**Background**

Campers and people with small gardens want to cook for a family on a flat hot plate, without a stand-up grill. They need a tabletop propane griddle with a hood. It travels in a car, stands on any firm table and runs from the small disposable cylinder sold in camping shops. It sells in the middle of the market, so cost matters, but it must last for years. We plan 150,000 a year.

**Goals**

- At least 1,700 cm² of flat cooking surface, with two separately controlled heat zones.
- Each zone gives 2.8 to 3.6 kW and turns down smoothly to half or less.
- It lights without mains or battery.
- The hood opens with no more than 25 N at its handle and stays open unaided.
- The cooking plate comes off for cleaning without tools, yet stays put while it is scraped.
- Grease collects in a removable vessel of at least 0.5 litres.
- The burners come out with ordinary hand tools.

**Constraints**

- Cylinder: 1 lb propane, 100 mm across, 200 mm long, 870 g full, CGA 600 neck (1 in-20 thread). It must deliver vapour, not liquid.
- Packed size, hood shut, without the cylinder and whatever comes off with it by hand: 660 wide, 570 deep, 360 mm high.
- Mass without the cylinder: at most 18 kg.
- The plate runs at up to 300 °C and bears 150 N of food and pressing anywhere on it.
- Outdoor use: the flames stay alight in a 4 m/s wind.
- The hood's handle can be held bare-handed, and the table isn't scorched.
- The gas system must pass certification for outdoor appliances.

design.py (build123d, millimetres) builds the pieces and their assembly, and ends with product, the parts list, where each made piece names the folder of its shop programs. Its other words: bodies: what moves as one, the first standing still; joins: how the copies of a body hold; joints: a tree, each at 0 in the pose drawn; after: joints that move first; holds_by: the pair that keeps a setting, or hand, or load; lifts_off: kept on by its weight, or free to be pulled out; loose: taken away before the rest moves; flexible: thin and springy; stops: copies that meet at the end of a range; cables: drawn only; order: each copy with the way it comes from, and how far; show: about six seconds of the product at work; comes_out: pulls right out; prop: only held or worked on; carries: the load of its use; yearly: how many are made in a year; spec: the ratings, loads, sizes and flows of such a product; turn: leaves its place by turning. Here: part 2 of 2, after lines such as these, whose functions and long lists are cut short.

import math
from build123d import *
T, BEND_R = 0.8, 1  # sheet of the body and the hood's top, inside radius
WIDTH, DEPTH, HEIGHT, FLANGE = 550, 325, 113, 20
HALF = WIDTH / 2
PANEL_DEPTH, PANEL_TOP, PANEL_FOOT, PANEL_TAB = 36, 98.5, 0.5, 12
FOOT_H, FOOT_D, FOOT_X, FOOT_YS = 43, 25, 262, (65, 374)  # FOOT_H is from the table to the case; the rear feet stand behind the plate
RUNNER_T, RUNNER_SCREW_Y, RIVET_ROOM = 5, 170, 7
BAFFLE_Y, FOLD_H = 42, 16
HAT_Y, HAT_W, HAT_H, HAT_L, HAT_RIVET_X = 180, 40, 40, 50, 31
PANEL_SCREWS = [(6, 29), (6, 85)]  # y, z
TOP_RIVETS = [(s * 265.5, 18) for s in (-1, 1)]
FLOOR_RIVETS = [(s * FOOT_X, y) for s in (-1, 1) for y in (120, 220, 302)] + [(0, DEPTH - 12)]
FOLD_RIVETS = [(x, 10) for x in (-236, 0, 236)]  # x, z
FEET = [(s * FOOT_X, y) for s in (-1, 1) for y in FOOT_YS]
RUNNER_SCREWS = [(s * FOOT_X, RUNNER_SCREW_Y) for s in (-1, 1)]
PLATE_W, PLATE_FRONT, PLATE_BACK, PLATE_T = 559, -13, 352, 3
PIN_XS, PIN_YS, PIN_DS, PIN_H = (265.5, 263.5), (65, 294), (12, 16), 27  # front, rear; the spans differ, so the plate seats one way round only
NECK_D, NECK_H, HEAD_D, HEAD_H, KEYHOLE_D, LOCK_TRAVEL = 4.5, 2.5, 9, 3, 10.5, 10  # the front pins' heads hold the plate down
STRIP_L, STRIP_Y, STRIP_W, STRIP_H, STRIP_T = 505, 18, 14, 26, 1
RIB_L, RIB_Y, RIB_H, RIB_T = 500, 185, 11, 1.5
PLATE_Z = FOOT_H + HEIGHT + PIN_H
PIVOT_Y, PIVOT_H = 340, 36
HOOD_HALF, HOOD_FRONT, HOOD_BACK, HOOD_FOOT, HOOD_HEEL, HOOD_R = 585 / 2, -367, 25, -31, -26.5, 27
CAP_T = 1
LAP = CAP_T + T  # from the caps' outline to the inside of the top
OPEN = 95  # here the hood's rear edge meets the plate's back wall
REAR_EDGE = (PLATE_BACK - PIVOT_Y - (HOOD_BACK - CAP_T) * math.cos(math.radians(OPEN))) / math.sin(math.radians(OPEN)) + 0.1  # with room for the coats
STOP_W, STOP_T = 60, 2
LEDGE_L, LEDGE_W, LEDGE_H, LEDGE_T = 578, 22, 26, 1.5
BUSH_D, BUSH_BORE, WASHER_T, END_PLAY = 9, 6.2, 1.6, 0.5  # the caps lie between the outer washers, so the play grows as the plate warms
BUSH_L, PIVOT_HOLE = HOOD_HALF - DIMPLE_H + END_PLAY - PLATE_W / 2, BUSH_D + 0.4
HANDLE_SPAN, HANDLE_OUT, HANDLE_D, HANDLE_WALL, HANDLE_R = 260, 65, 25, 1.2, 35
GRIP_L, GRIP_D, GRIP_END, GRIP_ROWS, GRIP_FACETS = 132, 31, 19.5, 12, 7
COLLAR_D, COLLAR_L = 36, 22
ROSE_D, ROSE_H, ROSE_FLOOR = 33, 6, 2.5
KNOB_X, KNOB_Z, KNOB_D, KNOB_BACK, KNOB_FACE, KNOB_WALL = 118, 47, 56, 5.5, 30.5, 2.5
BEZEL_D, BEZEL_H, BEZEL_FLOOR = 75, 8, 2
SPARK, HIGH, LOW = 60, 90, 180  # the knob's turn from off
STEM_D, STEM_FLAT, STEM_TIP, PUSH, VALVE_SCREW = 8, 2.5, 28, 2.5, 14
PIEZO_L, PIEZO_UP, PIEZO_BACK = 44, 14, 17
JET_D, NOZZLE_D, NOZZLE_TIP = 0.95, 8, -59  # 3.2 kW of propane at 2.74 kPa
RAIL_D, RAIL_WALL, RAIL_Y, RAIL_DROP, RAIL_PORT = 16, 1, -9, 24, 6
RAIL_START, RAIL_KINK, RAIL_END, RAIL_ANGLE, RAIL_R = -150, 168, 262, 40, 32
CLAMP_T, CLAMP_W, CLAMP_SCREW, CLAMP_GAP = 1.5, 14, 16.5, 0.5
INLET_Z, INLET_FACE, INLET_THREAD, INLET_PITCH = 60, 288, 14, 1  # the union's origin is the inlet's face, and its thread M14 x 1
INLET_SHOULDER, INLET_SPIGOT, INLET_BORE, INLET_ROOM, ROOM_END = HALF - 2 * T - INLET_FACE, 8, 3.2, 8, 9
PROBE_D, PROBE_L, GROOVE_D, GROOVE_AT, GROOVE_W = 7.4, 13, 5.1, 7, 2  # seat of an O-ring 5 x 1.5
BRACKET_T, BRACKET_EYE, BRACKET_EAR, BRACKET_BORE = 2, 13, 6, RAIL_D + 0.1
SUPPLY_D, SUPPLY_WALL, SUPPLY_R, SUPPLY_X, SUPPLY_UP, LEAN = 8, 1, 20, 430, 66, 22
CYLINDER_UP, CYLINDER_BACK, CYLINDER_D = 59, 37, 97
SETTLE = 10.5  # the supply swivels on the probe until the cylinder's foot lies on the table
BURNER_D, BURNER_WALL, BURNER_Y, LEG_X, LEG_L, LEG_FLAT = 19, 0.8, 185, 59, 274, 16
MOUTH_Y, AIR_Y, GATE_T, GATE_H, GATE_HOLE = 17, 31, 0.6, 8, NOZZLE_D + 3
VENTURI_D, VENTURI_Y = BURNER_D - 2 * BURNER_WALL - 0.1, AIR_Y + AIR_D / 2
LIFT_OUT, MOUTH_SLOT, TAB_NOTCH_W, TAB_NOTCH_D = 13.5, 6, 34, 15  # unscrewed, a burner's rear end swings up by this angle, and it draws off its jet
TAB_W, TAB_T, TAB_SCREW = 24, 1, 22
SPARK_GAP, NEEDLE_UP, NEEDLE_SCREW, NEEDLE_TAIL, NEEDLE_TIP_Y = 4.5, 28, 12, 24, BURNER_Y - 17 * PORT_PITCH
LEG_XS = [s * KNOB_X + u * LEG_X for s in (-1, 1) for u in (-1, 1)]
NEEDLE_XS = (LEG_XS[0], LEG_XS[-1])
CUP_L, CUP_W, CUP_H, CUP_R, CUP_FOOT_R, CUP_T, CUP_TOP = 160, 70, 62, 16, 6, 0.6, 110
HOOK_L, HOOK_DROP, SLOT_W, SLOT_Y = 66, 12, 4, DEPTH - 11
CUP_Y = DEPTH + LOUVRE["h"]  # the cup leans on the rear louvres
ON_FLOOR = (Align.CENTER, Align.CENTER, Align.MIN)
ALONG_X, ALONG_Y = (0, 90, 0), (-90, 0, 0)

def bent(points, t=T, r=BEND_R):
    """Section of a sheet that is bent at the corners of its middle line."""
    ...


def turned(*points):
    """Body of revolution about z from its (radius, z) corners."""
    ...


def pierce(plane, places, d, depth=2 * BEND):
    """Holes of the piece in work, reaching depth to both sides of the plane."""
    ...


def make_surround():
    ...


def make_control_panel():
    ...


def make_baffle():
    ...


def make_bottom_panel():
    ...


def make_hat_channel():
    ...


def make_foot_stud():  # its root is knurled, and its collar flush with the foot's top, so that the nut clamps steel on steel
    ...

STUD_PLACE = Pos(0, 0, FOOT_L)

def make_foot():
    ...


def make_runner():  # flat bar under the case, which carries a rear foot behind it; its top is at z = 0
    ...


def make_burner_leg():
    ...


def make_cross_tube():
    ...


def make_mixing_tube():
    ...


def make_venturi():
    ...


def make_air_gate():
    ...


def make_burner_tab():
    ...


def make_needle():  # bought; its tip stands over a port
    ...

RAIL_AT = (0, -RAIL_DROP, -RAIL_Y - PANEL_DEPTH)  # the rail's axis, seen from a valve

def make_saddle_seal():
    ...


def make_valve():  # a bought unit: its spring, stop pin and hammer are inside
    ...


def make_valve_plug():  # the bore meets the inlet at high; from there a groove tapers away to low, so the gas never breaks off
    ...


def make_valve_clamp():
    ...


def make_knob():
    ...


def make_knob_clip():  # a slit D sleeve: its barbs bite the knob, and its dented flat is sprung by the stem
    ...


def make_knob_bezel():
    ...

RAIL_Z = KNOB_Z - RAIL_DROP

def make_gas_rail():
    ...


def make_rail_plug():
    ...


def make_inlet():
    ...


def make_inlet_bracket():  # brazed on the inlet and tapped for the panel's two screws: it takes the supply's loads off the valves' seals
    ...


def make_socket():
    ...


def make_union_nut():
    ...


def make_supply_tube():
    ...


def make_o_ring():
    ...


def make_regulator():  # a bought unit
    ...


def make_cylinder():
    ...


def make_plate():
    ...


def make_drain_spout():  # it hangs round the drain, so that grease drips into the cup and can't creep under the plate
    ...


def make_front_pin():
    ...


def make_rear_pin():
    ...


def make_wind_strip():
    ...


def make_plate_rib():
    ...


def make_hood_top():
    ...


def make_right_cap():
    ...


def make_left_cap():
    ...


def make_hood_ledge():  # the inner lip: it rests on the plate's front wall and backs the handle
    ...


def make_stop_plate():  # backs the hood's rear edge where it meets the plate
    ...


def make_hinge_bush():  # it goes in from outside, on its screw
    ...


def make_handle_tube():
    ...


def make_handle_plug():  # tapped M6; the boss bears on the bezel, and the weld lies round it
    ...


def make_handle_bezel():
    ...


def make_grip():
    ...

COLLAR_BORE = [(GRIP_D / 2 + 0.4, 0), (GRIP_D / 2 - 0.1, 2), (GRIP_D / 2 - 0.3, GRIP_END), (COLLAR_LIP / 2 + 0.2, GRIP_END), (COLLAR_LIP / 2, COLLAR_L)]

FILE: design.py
def make_grip_collar():
    r = COLLAR_D / 2
    with BuildPart() as collar:
        add(turned((GRIP_D / 2 + 1, 0.1), (r, 3.5), (r, COLLAR_L - 1), (r - 0.6, COLLAR_L - 0.4), *COLLAR_BORE[::-1]))
        with BuildSketch(Plane.XY.offset(8), Plane.XY.offset(15)):  # grooves, above and below
            Circle(r + 1)
            Circle(r - 0.9, mode=Mode.SUBTRACT)
            Rectangle(2 * COLLAR_D, 23, mode=Mode.SUBTRACT)
        extrude(amount=2.5, mode=Mode.SUBTRACT)
    return collar.part


# ---- Grease cup

def cup_form(inset):
    with BuildPart() as form:
        with BuildSketch(Plane.XY.offset(inset)):
            RectangleRounded(CUP_L - 2 * inset, CUP_W - 2 * inset, CUP_R - inset)
        extrude(amount=CUP_H + 10)
        fillet(form.faces().sort_by(Axis.Z)[0].edges(), CUP_FOOT_R - inset)
    return form.part

def make_grease_cup():
    with BuildPart() as cup:
        add(cup_form(0))
        add(cup_form(CUP_T), mode=Mode.SUBTRACT)
        split(bisect_by=Plane.XY.offset(CUP_H), keep=Keep.BOTTOM)
    return cup.part


def make_cup_hook():
    front, back = SLOT_Y + SLOT_W / 2 - T, CUP_Y - T / 2
    with BuildPart() as hook:
        with BuildSketch(Plane.YZ):
            add(bent([(front, -HOOK_DROP), (front, T / 2), (back, T / 2), (back, -25)], r=T / 2))
        extrude(amount=HOOK_L / 2, both=True)
        pierce(Plane.XY, [(HOOK_L / 2 - 10, (front + back) / 2)], 5)
    return hook.part


# ---- Fasteners

def make_screw(d, length, head_d, head_h, socket=False):
    with BuildPart() as screw:
        add(turned((0, -length), (d / 2, -length), (d / 2, 0), (head_d / 2, 0), (head_d / 2, head_h * 0.4), (head_d * 0.3, head_h), (0, head_h)))
        with BuildSketch(Plane.XY.offset(head_h)):
            if socket:
                RegularPolygon(d / 3, 6, major_radius=False)
            else:
                Rectangle(d, d / 5)
                Rectangle(d / 5, d)
        extrude(amount=-head_h * 0.6, mode=Mode.SUBTRACT)
    return screw.part


def make_nut(d, flats, h, flange=0):
    with BuildPart() as nut:
        with BuildSketch():
            RegularPolygon(flats / 2, 6, major_radius=False)
        extrude(amount=h)
        if flange:
            Cylinder(flange / 2, 1.5, align=ON_FLOOR)
        Hole(d / 2)
    return nut.part


def make_washer():
    return turned((3.2, 0), (6, 0), (6, WASHER_T), (3.2, WASHER_T))


def make_rivet():
    with BuildPart() as rivet:
        with BuildSketch(Plane.XZ):
            with BuildLine():
                RadiusArc((0, 1.8), (2.6, 0), 2.8)
                Polyline((2.6, 0), (1.5, 0), (1.5, -T), (0, -T), (0, 1.8))
            make_face()
        revolve()
        mirror(about=Plane.XY.offset(-T))
    return rivet.part


if __name__ == "__main__":
    SIDES = (-1, 1)
    body, plate = Pos(0, 0, FOOT_H), Pos(0, 0, PLATE_Z)
    hood = plate * Pos(0, PIVOT_Y, PIVOT_H)
    handle = hood * Pos(0, HOOD_FRONT + CAP_T, 0)
    rail = body * Pos(0, RAIL_Y, RAIL_Z)
    union = body * Pos(INLET_FACE, RAIL_Y, INLET_Z) * Rot(*ALONG_X)
    supply = body * Pos(SUPPLY_X, RAIL_Y, INLET_Z) * Rot(-LEAN, 0, 0)
    forward, rearward = Rot(90, 0, 0), Rot(*ALONG_Y)
    controls = [body * Pos(s * KNOB_X, -PANEL_DEPTH, KNOB_Z) * forward for s in SIDES]
    burners = [body * Pos(s * KNOB_X, BURNER_Y, KNOB_Z) for s in SIDES]
    needles = [body * Pos(x, BAFFLE_Y + T, KNOB_Z + NEEDLE_UP) for x in NEEDLE_XS]
    tabs = [body * Pos(x, DEPTH - T, KNOB_Z) for x in LEG_XS]
    clamps = [rail * Pos(s * KNOB_X, 0, 0) for s in SIDES]
    hinges = [hood * Pos(s * PLATE_W / 2, 0, 0) * Rot(0, s * 90, 0) for s in SIDES]
    posts = [handle * Pos(s * HANDLE_SPAN / 2, 0, 0) * forward for s in SIDES]
    feet = [Pos(x, y, 0) for x, y in FEET]
    rivets = ([Pos(s * HAT_RIVET_X, HAT_Y, 3 * T) for s in SIDES] + [Pos(x, y, 2 * T) for x, y in FLOOR_RIVETS]
              + [Pos(x, BAFFLE_Y, z) * forward for x, z in FOLD_RIVETS] + [Pos(x, y, HEIGHT) for x, y in TOP_RIVETS])

    rivet, foot, stud, washer, runner = make_rivet(), make_foot(), make_foot_stud(), make_washer(), make_runner()
    leg, cross, mixer, gate, tab, needle = make_burner_leg(), make_cross_tube(), make_mixing_tube(), make_air_gate(), make_burner_tab(), make_needle()
    valve, plug, seal, clamp, knob, bezel = make_valve(), make_valve_plug(), make_saddle_seal(), make_valve_clamp(), make_knob(), make_knob_bezel()
    clip, front_pin, rear_pin, bush = make_knob_clip(), make_front_pin(), make_rear_pin(), make_hinge_bush()
    handle_plug, rose, collar, venturi = make_handle_plug(), make_handle_bezel(), make_grip_collar(), make_venturi()
    m4_screw, m4_nut, handle_screw, stop = make_screw(4, 8, 8, 3.1), make_nut(4, 7, 4.2), make_screw(6, 16, 12, 4.6), make_stop_plate()
    hinge_screw, lock_nut, flange_nut = make_screw(6, 25, 10.5, 3.3, socket=True), make_nut(6, 10, 8), make_nut(8, 13, 8, 17.9)

    assembly = Compound(children=[
        body * make_surround(),  # Surround-1
        body * make_control_panel(),  # Control panel-1
        body * make_baffle(),  # Baffle-1
        body * make_bottom_panel(),  # Bottom panel-1
        body * Pos(0, HAT_Y, 2 * T) * make_hat_channel(),  # Hat channel-1
        *[body * at * rivet for at in rivets],  # Rivet
        *[body * Pos(s * HALF, y, z) * Rot(0, s * 90, 0) * m4_screw for s in SIDES for y, z in PANEL_SCREWS],  # Panel screw
        *[at * foot for at in feet],  # Foot
        *[at * STUD_PLACE * stud for at in feet],  # Foot stud
        *[at * Pos(0, 0, FOOT_H + (2 * T if y < DEPTH else 0)) * flange_nut for at, (_, y) in zip(feet, FEET)],  # Flange nut
        *[body * Pos(s * FOOT_X, 0, 0) * runner for s in SIDES],  # Runner
        *[body * Pos(x, y, -RUNNER_T) * Rot(180, 0, 0) * handle_screw for x, y in RUNNER_SCREWS],  # Runner screw
        *[body * Pos(x, y, 2 * T) * lock_nut for x, y in RUNNER_SCREWS],  # Runner nut
        *[at * Rot(0, 0, turn) * Pos(-LEG_X, 0, 0) * leg for at in burners for turn in (0, 180)],  # Burner leg
        *[at * cross for at in burners],  # Cross tube
        *[at * mixer for at in burners],  # Mixing tube
        *[at * Pos(0, VENTURI_Y - BURNER_Y, 0) * rearward * venturi for at in burners],  # Venturi
        *[at * Pos(0, MOUTH_Y - BURNER_Y - 3 * GATE_T, 0) * rearward * gate for at in burners],  # Air gate
        *[at * tab for at in tabs],  # Burner tab
        *[at * Pos(0, T, TAB_SCREW) * rearward * m4_screw for at in tabs],  # Burner screw
        *[at * Pos(0, -TAB_T, TAB_SCREW) * forward * m4_nut for at in tabs],  # Burner nut
        *[at * needle for at in needles],  # Needle
        *[at * Pos(0, 1, NEEDLE_SCREW) * rearward * m4_screw for at in needles],  # Needle screw
        rail * make_gas_rail(),  # Gas rail-1
        rail * Pos(RAIL_START, 0, 0) * Rot(*ALONG_X) * make_rail_plug(),  # Rail plug-1
        union * make_inlet(),  # Inlet-1
        union * Pos(0, 0, INLET_SHOULDER - BRACKET_T) * Rot(0, 0, 90) * make_inlet_bracket(),  # Inlet bracket-1
        union * Pos(0, 0, GROOVE_AT + GROOVE_W / 2) * make_o_ring(),  # O-ring-1
        union * make_socket(),  # Socket-1
        union * make_union_nut(),  # Union nut-1
        supply * make_supply_tube(),  # Supply tube-1
        supply * make_regulator(),  # Regulator-1
        supply * Pos(0, CYLINDER_BACK, CYLINDER_UP) * rearward * make_cylinder(),  # Cylinder-1
        *[at * valve for at in controls],  # Valve
        *[at * plug for at in controls],  # Valve plug
        *[at * Pos(RAIL_AT) * seal for at in controls],  # Saddle seal
        *[at * clamp for at in clamps],  # Valve clamp
        *[at * Pos(0, s * CLAMP_SCREW, -CLAMP_GAP - CLAMP_T) * Rot(180, 0, 0) * m4_screw for at in clamps for s in SIDES],  # Clamp screw
        *[at * bezel for at in controls],  # Knob bezel
        *[at * Pos(0, s * VALVE_SCREW, BEZEL_FLOOR) * m4_screw for at in controls for s in SIDES],  # Valve screw
        *[at * knob for at in controls],  # Knob
        *[at * clip for at in controls],  # Knob clip
        plate * make_plate(),  # Griddle plate-1
        *[plate * Pos(s * PIN_XS[0], PIN_YS[0], -PIN_H) * front_pin for s in SIDES],  # Front pin
        *[plate * Pos(s * PIN_XS[1], PIN_YS[1], -PIN_H) * rear_pin for s in SIDES],  # Rear pin
        plate * Pos(0, STRIP_Y, 0) * make_wind_strip(),  # Wind strip-1
        plate * Pos(0, RIB_Y, 0) * make_plate_rib(),  # Plate rib-1
        plate * make_drain_spout(),  # Drain spout-1
        hood * make_hood_top(),  # Hood top-1
        hood * Pos(-HOOD_HALF, 0, 0) * make_left_cap(),  # Left cap-1
        hood * Pos(HOOD_HALF, 0, 0) * make_right_cap(),  # Right cap-1
        hood * make_hood_ledge(),  # Hood ledge-1
        *[hood * Pos(s * (LEDGE_L - STOP_W) / 2, HOOD_BACK - LAP, REAR_EDGE + STOP_W / 2) * forward * stop for s in SIDES],  # Stop plate
        *[at * bush for at in hinges],  # Hinge bush
        *[at * Pos(0, 0, z) * washer for z in (-PLATE_T - WASHER_T, BUSH_L) for at in hinges],  # Hinge washer
        *[at * Pos(0, 0, BUSH_L + WASHER_T) * hinge_screw for at in hinges],  # Hinge screw
        *[at * Pos(0, 0, -PLATE_T - WASHER_T) * Rot(180, 0, 0) * lock_nut for at in hinges],  # Lock nut
        handle * make_handle_tube(),  # Handle tube-1
        *[at * Pos(0, 0, ROSE_FLOOR) * handle_plug for at in posts],  # Handle plug
        *[at * rose for at in posts],  # Handle bezel
        *[at * Pos(0, 0, -T - LEDGE_T) * Rot(180, 0, 0) * handle_screw for at in posts],  # Handle screw
        handle * Pos(0, -HANDLE_OUT, 0) * make_grip(),  # Grip-1
        *[handle * Pos(s * GRIP_L / 2, -HANDLE_OUT, 0) * forward * Rot(0, s * 90, 0) * collar for s in SIDES],  # Grip collar

        body * Pos(0, CUP_Y + CUP_W / 2, CUP_TOP - CUP_H) * make_grease_cup(),  # Grease cup-1
        body * Pos(0, 0, HEIGHT) * make_cup_hook(),  # Cup hook-1
    ])

GREY, SILVER, OILED = "#74777d paint", "#b4b7bb plastic", "#3b3835 oiled steel"
DC01, DX51D, S235, C10C, V2A, BRASS = "steel DC01", "galvanised steel DX51D", "mild steel S235", "cold-heading steel C10C", "stainless steel 304", "brass C360"
VALVE = "propane plug valve, push to turn, with piezo igniter and 0.95 jet, 3.2 kW"
MADE = {
    "Surround": ("steel HC300LA", GREY), "Control panel": (DC01, GREY), "Baffle": (DX51D, "zinc steel"), "Bottom panel": (DX51D, "zinc steel"), "Hat channel": (DX51D, "zinc steel"),
    "Runner": (S235, GREY), "Foot": ("rubber EPDM", "black rubber"), "Foot stud": (C10C, "zinc steel"),
    "Burner leg": (V2A, V2A), "Cross tube": (V2A, V2A), "Mixing tube": (V2A, V2A), "Venturi": (V2A, V2A), "Air gate": (V2A, V2A), "Burner tab": (V2A, V2A),
    "Gas rail": (S235, GREY), "Rail plug": (C10C, GREY), "Inlet": (BRASS, "brass"), "Inlet bracket": (DC01, GREY), "Socket": (BRASS, "brass"), "Union nut": (BRASS, "brass"),
    "Supply tube": (V2A, V2A), "Valve clamp": (DX51D, "zinc steel"), "Knob": ("PA6-GF30", SILVER), "Knob bezel": ("PA6-GF30", SILVER),
    "Griddle plate": (S235, OILED), "Front pin": (C10C, OILED), "Rear pin": (C10C, OILED), "Wind strip": (DC01, OILED), "Drain spout": (DC01, OILED),
    "Plate rib": (DC01, OILED), "Hood top": (DC01, GREY), "Left cap": (DC01, GREY), "Right cap": (DC01, GREY), "Hood ledge": (DC01, GREY), "Stop plate": (DC01, GREY),
    "Hinge bush": (V2A, V2A), "Handle tube": (V2A, V2A), "Handle plug": (V2A, V2A), "Handle bezel": ("PPS-GF40", "#45423f plastic"), "Grip": ("silicone", "#5c5e63 rubber"),
    "Grip collar": ("PA6-GF30", SILVER), "Grease cup": (DC01, GREY), "Cup hook": (DC01, GREY)}


def thread(male, d, pitch, start, end):
    return {"male": male, "d": d, "pitch": pitch, "from": start, "to": end}


def copies(piece, *numbers):
    return [f"{piece}-{n}" for n in numbers]


def put(names, way=None, travel=30, **more):
    return {"put": [names] if isinstance(names, str) else names, **({"from": way, "travel": travel} if way else {}), **more}


def burner_steps(n):
    return [put(f"Cross tube-{n}"), put(f"Mixing tube-{n}", FRONT), put(f"Venturi-{n}", FRONT, 70), put(f"Air gate-{n}", FRONT),
            put(f"Burner leg-{2 * n - 1}", LEFT), put(f"Burner leg-{2 * n}", RIGHT), put(copies("Burner tab", 2 * n - 1, 2 * n), UP)]


UP, DOWN, FRONT, BACK, LEFT, RIGHT = (0, 0, 1), (0, 0, -1), (0, -1, 0), (0, 1, 0), (-1, 0, 0), (1, 0, 0)
TWO, FOUR = (1, 2), (1, 2, 3, 4)
KNOBS = {"left knob": (1, -KNOB_X), "right knob": (2, KNOB_X)}
GAS_Z, HINGE_Z = FOOT_H + KNOB_Z, PLATE_Z + PIVOT_H
UNDER_PLATE = [*copies("Front pin", *TWO), *copies("Rear pin", *TWO), "Wind strip-1", "Plate rib-1", "Drain spout-1"]
LEANING = (0, math.cos(math.radians(LEAN)), -math.sin(math.radians(LEAN)))
NECK_AT, GAS_IN = (tuple((Pos(SUPPLY_X, RAIL_Y, FOOT_H + INLET_Z) * Rot(-LEAN, 0, 0) * Pos(0, y, z)).position) for y, z in ((CYLINDER_BACK, CYLINDER_UP), (0, SUPPLY_UP - 5)))
UNION_AT, ROCK_AT = (INLET_FACE, RAIL_Y, FOOT_H + INLET_Z), (0, PIN_YS[0] - PIN_DS[0] / 2, FOOT_H + HEIGHT)
UNSEAT, ROCK = 0.8, 2.5  # the plate's rear is lifted: its pins leave their seats; the wind strip meets the baffle

BURNER_OUT = {"turn": {"at": (0, MOUTH_Y + 2, GAS_Z), "axis": RIGHT, "angle": LIFT_OUT},
              "path": [(0, 32 * math.cos(math.radians(LIFT_OUT)), 32 * math.sin(math.radians(LIFT_OUT))), (0, 0, HEIGHT)]}
IN_RAIL = (0, RAIL_Y, FOOT_H + RAIL_Z)
PROPANE = {"of": "propane", "bar": 0.0274, "bore": 2.5}

product = {
    "name": "Tabletop propane griddle with hood",
    "yearly": 150000,
    "pieces": {name: {"folder": name.lower().replace(" ", "_"), "material": material, "finish": finish} for name, (material, finish) in MADE.items()} | {
        "Rivet": {"bought": "RIVET 3x1.6"},
        "Flange nut": {"bought": "DIN 6923 M8 serrated flange nut", "material": C10C, "finish": "zinc steel", "threads": [thread(False, 8, 1.25, (0, 0, 0), (0, 0, 8))]},
        "Lock nut": {"bought": "ISO 7042 M6 all-metal lock nut", "material": V2A, "finish": V2A, "threads": [thread(False, 6, 1, (0, 0, 0), (0, 0, 8))]},
        "Runner screw": {"bought": "ISO7045 M6x16"},
        "Runner nut": {"bought": "ISO 7042 M6 all-metal lock nut", "material": C10C, "finish": "zinc steel", "threads": [thread(False, 6, 1, (0, 0, 0), (0, 0, 8))]},
        "Burner nut": {"bought": "DIN 980 M4 all-metal lock nut", "material": V2A, "finish": V2A, "threads": [thread(False, 4, 0.7, (0, 0, 0), (0, 0, 4.2))]},
        "Burner screw": {"bought": "ISO7045 M4x8", "material": V2A}, "Needle screw": {"bought": "ISO7045 M4x8", "material": V2A},
        **{name: {"bought": "ISO7045 M4x8"} for name in ("Valve screw", "Clamp screw", "Panel screw")}, "Handle screw": {"bought": "ISO7045 M6x16", "material": V2A},
        "Hinge screw": {"bought": "ISO7380 M6x25", "material": V2A}, "Hinge washer": {"bought": "ISO7089 M6", "material": V2A},
        "O-ring": {"bought": "ORING 5x1.5", "material": "rubber NBR"},
        "Saddle seal": {"bought": "saddle seal for a gas valve on a 16 mm rail", "material": "rubber NBR", "finish": "black rubber"},
        "Valve": {"bought": VALVE, "material": "brass CW617N", "finish": "brass", "grams": 110, "threads":
                  [thread(False, 4, 0.7, (0, s * VALVE_SCREW, -T), (0, s * VALVE_SCREW, -T - 4)) for s in (-1, 1)]
                  + [thread(False, 4, 0.7, (0, -RAIL_DROP, RAIL_AT[2] + s * CLAMP_SCREW), (0, 10 - RAIL_DROP, RAIL_AT[2] + s * CLAMP_SCREW)) for s in (-1, 1)]},
        "Valve plug": {"bought": VALVE, "material": BRASS, "finish": "brass"},
        "Knob clip": {"bought": "barbed knob spring clip for an 8 mm D stem", "material": "spring steel", "finish": "blackened steel", "flexible": True},
        "Needle": {"bought": "spark electrode 15 kV, alumina, with bracket", "material": "ceramic", "finish": "white", "grams": 10},
        "Regulator": {"bought": "propane regulator 2.74 kPa, CGA 600 inlet, sealed crimp outlet for 8 mm tube", "material": "zinc", "finish": "zinc", "grams": 170,
                      "threads": [thread(False, 25.4, 1.27, (0, CYLINDER_BACK, CYLINDER_UP), (0, CYLINDER_BACK + 12, CYLINDER_UP))]},
        "Cylinder": {"bought": "1 lb propane cylinder, CGA 600", "prop": True, "material": DC01, "finish": "#2f5d3a paint", "grams": 870,
                     "threads": [thread(True, 25.4, 1.27, (0, 0, 0), (0, 0, 13))]}},
    "bodies": {
        "body": ["Surround-1"],
        "plate": ["Griddle plate-1", *UNDER_PLATE, *copies("Hinge washer", *FOUR), *(f"{p}-{n}" for p in ("Hinge bush", "Hinge screw", "Lock nut") for n in TWO)],
        "hood": ["Hood top-1", "Left cap-1", "Right cap-1", "Hood ledge-1", "Handle tube-1", "Grip-1",
                 *(f"{p}-{n}" for p in ("Stop plate", "Handle plug", "Handle bezel", "Handle screw", "Grip collar") for n in TWO)],
        "cup": ["Grease cup-1", "Cup hook-1"], "supply": ["Socket-1", "Supply tube-1", "Regulator-1"], "cylinder": ["Cylinder-1"],
        **{name: [f"Knob-{n}", f"Knob clip-{n}", f"Valve plug-{n}"] for name, (n, _) in KNOBS.items()}},
    "joins": [
        *([name, "Griddle plate-1", "weld"] for name in UNDER_PLATE),
        *([name, "Hood top-1", "weld"] for name in ("Left cap-1", "Right cap-1", "Hood ledge-1", *copies("Stop plate", *TWO))),  # spot welds
        ["Cup hook-1", "Grease cup-1", "weld"],  # spot welds
        *([f"Foot-{n}", f"Foot stud-{n}", "overmould"] for n in FOUR),
        *([f"Burner leg-{n}", other, "weld"] for n in FOUR for other in (f"Cross tube-{(n + 1) // 2}", f"Burner tab-{n}")),
        *([f"Mixing tube-{n}", f"{other}-{n}", "weld"] for n in TWO for other in ("Cross tube", "Venturi", "Air gate")),
        ["Rail plug-1", "Gas rail-1", "solder"], ["Inlet-1", "Gas rail-1", "solder"],  # hard solder: silver brazed by torch, at 700 C
        ["Inlet bracket-1", "Inlet-1", "solder"], ["Socket-1", "Supply tube-1", "solder"],  # likewise; the bracket in a jig that holds the rail by its ports
        ["Regulator-1", "Supply tube-1", "crimp"],
        *([f"Valve clamp-{n}", "Gas rail-1", "clamp"] for n in TWO),
        *([f"Knob clip-{n}", f"Knob-{n}", "press"] for n in TWO), *([f"Knob clip-{n}", f"Valve plug-{n}", "clamp"] for n in TWO),
        *([f"Handle plug-{n}", "Handle tube-1", "weld"] for n in TWO),
        ["Grip-1", "Handle tube-1", "press"], *([f"Grip collar-{n}", "Grip-1", "press"] for n in TWO)],
    "joints": [
        {"name": "lock", "type": "turn-slide", "on": "body", "moves": "plate", "at": ROCK_AT, "axis": FRONT, "about": RIGHT,
         "range": {"slide": [0, LOCK_TRAVEL], "turn": [0, ROCK]}, "after": {"lock.turn": UNSEAT}, "lifts_off": True},  # raised out of its seats and drawn forward, it lifts off
        {"name": "hood", "type": "hinge", "on": "plate", "moves": "hood", "at": (0, PIVOT_Y, HINGE_Z), "axis": LEFT, "range": [0, OPEN]},
        {"name": "cup", "type": "slide", "on": "body", "moves": "cup", "at": (0, SLOT_Y, FOOT_H + HEIGHT), "axis": UP, "range": [0, HOOK_DROP + 1], "loose": True},
        # the nut keeps the regulator's lean; a full cylinder or a hand slips it until the cylinder's foot lies on the table, so the gas line bears no twist
        {"name": "swivel", "type": "hinge", "on": "body", "moves": "supply", "at": UNION_AT, "axis": LEFT, "range": [-195, SETTLE], "holds_by": ["Union nut-1", "Socket-1"]},
        {"name": "cylinder", "type": "screw", "on": "supply", "moves": "cylinder", "at": NECK_AT, "axis": LEANING, "pitch": 1.27, "range": [0, 3600], "comes_out": True},
        # a knob leaves 0 only while it is pushed, and springs out again; notch and spring are inside the valve
        *({"name": name, "type": "turn-slide", "on": "body", "moves": name, "at": (x, -PANEL_DEPTH, GAS_Z), "axis": FRONT,
           "range": {"slide": [-PUSH, 0], "turn": [0, LOW]}, "holds_by": [f"Valve-{n}", f"Valve plug-{n}"]} for name, (n, x) in KNOBS.items())],
    "stops": [
        {"joint": "hood", "at": 0, "between": ["Hood ledge-1", "Griddle plate-1"]}, {"joint": "hood", "at": OPEN, "between": ["Hood top-1", "Griddle plate-1"]},
        {"joint": "lock.slide", "at": 0, "between": ["Front pin-1", "Surround-1"]}, {"joint": "lock.slide", "at": LOCK_TRAVEL, "between": ["Rear pin-1", "Surround-1"]},
        {"joint": "lock.turn", "at": 0, "between": ["Rear pin-1", "Surround-1"]}, {"joint": "lock.turn", "at": ROCK, "between": ["Wind strip-1", "Baffle-1"]}],
    "cables": [  # from each igniter to its needle; the spark returns through burner, body and valve
        {"d": 2.5, "finish": "white rubber", "through": [["body", (s * (KNOB_X + PIEZO_L / 2), PIEZO_BACK - PANEL_DEPTH, GAS_Z + PIEZO_UP), (s, 0, 0)],
                                                         ["body", (x, BAFFLE_Y + T - NEEDLE_TAIL, GAS_Z + NEEDLE_UP), BACK]]} for s, x in zip((-1, 1), NEEDLE_XS)],
    "order": [
        put("Surround-1"),
        {"group": "floor", "steps": [put("Bottom panel-1"), put("Hat channel-1", UP), put(copies("Rivet", 1, 2), UP)]},
        put("@floor", FRONT, DEPTH), put(copies("Rivet", *range(3, 10)), DOWN),
        put("Baffle-1", FRONT, 60), put(copies("Rivet", 10, 11, 12), FRONT), put(copies("Rivet", 13, 14), UP),
        {"group": "rail", "steps": [
            put("Gas rail-1"), put("Rail plug-1", LEFT), put("Inlet-1", RIGHT), put("Inlet bracket-1", RIGHT, 40), put("O-ring-1", RIGHT), put(copies("Saddle seal", *TWO), UP),
            *(put([f"Valve-{n}", f"Valve plug-{n}"], UP) for n in TWO), put(copies("Valve clamp", *TWO), DOWN), put(copies("Clamp screw", *FOUR), DOWN)]},
        {"group": "controls", "steps": [put("Control panel-1"), put("@rail", BACK, 80), put(copies("Knob bezel", *TWO), FRONT), put(copies("Valve screw", *FOUR), FRONT)]},
        put("@controls", FRONT, 60), put(copies("Panel screw", 1, 2), LEFT), put(copies("Panel screw", 3, 4), RIGHT),
        *({"group": f"burner {n}", "steps": burner_steps(n)} for n in TWO), *(put(f"@burner {n}", **BURNER_OUT) for n in TWO),  # with needle and screws off, they come out the same way
        put(copies("Burner screw", *FOUR), BACK, 10), put(copies("Burner nut", *FOUR), FRONT, 10),
        put(copies("Needle", *TWO), BACK), put(copies("Needle screw", *TWO), BACK, 10),
        *({"group": f"knob {n}", "steps": [put(f"Knob-{n}"), put(f"Knob clip-{n}", BACK)]} for n in TWO), *(put(f"@knob {n}", FRONT) for n in TWO),
        put(copies("Runner", *TWO), DOWN), put(copies("Runner screw", *TWO), DOWN),
        *(put(f"Runner nut-{n}", path=[(0, 0, 15), (-x / 8, 0, 0), (0, 0, HEIGHT)]) for n, (x, _) in zip(TWO, RUNNER_SCREWS)),
        *({"group": f"foot {n}", "steps": [put(f"Foot stud-{n}"), put(f"Foot-{n}", DOWN)]} for n in FOUR),
        *(step for n, (x, _) in zip(FOUR, FEET) for step in (put(f"@foot {n}", DOWN), put(f"Flange nut-{n}", path=[(0, 0, 15), (-x / 8, 0, 0), (0, 0, HEIGHT)]))),
        {"group": "handle", "steps": [put("Handle tube-1"), put(copies("Handle plug", *TWO), BACK),  # each bare collar comes round its own bend, and is pushed over the grip's end
                                      put("Grip-1", along="Handle tube-1"), *(put(f"Grip collar-{n}", along="Grip-1") for n in TWO)]},
        {"group": "hood", "steps": [
            put("Hood top-1"), put("Hood ledge-1", BACK), put(copies("Stop plate", *TWO), FRONT), put("Left cap-1", LEFT), put("Right cap-1", RIGHT),
            put(copies("Handle bezel", *TWO), FRONT), put("@handle", FRONT), put(copies("Handle screw", *TWO), BACK)]},
        *({"group": f"pivot {n}", "steps": [put(f"Hinge screw-{n}"), put(f"Hinge washer-{n + 2}", way), put(f"Hinge bush-{n}", way)]} for n, way in zip(TWO, (RIGHT, LEFT))),
        {"group": "top", "steps": [
            put("Griddle plate-1"), put(UNDER_PLATE, DOWN),  # the inner washers and nuts wait in the sockets of the hinging jig
            put("Hinge washer-1", RIGHT), put("Lock nut-1", RIGHT), put("Hinge washer-2", LEFT), put("Lock nut-2", LEFT),
            put("@hood", UP, 90), put("@pivot 1", LEFT), put("@pivot 2", RIGHT)]},
        put("@top", turn={"at": ROCK_AT, "axis": RIGHT, "angle": UNSEAT}, path=[(0, -LOCK_TRAVEL, 0), (0, 0, 40)]),
        {"group": "cup", "steps": [put("Grease cup-1"), put("Cup hook-1", FRONT)]},
        put("@cup", path=[(0, 0, HOOK_DROP + 1), (0, 70, 0)]),
        {"group": "supply", "steps": [put("Union nut-1"), put("Socket-1", LEFT, 40), put("Supply tube-1", RIGHT),
                                      put("Regulator-1", (0, math.sin(math.radians(LEAN)), math.cos(math.radians(LEAN))))]},
        put("@supply", RIGHT), put("Cylinder-1", LEANING)],
    "show": [
        {"move": {"swivel": SETTLE}, "seconds": 0.4}, {"move": {"hood": OPEN}, "seconds": 1.4},
        *(step for name in KNOBS for step in ({"move": {f"{name}.slide": -PUSH}, "seconds": 0.2}, {"move": {f"{name}.turn": HIGH}, "seconds": 0.7},
                                              {"move": {f"{name}.slide": 0}, "seconds": 0.2})),
        {"move": {f"{name}.turn": LOW for name in KNOBS}, "seconds": 0.8}, {"move": {"hood": 0}, "seconds": 1.4}],
    "carries": [{"on": ["Griddle plate-1"], "newtons": 150}],
    "spec": {
        "mates": [["Regulator-1", "1-20"]],
        "hot": {"Griddle plate-1": 300, **{name: 350 for name in copies("Burner leg", *FOUR) + copies("Burner tab", *FOUR) + copies("Cross tube", *TWO)}},
        "flows": [{**PROPANE, "in": GAS_IN, "out": IN_RAIL},
                  *({**PROPANE, "bore": bore, "in": IN_RAIL, "out": (x, -PANEL_DEPTH - NOZZLE_TIP - 3, GAS_Z), "open": {f"{name}.turn": turn}, "shut": {f"{name}.turn": 0}}
                    for name, (_, x) in KNOBS.items() for turn, bore in ((HIGH, 2.5), ((HIGH + LOW) / 2, 0.5)))]},
}
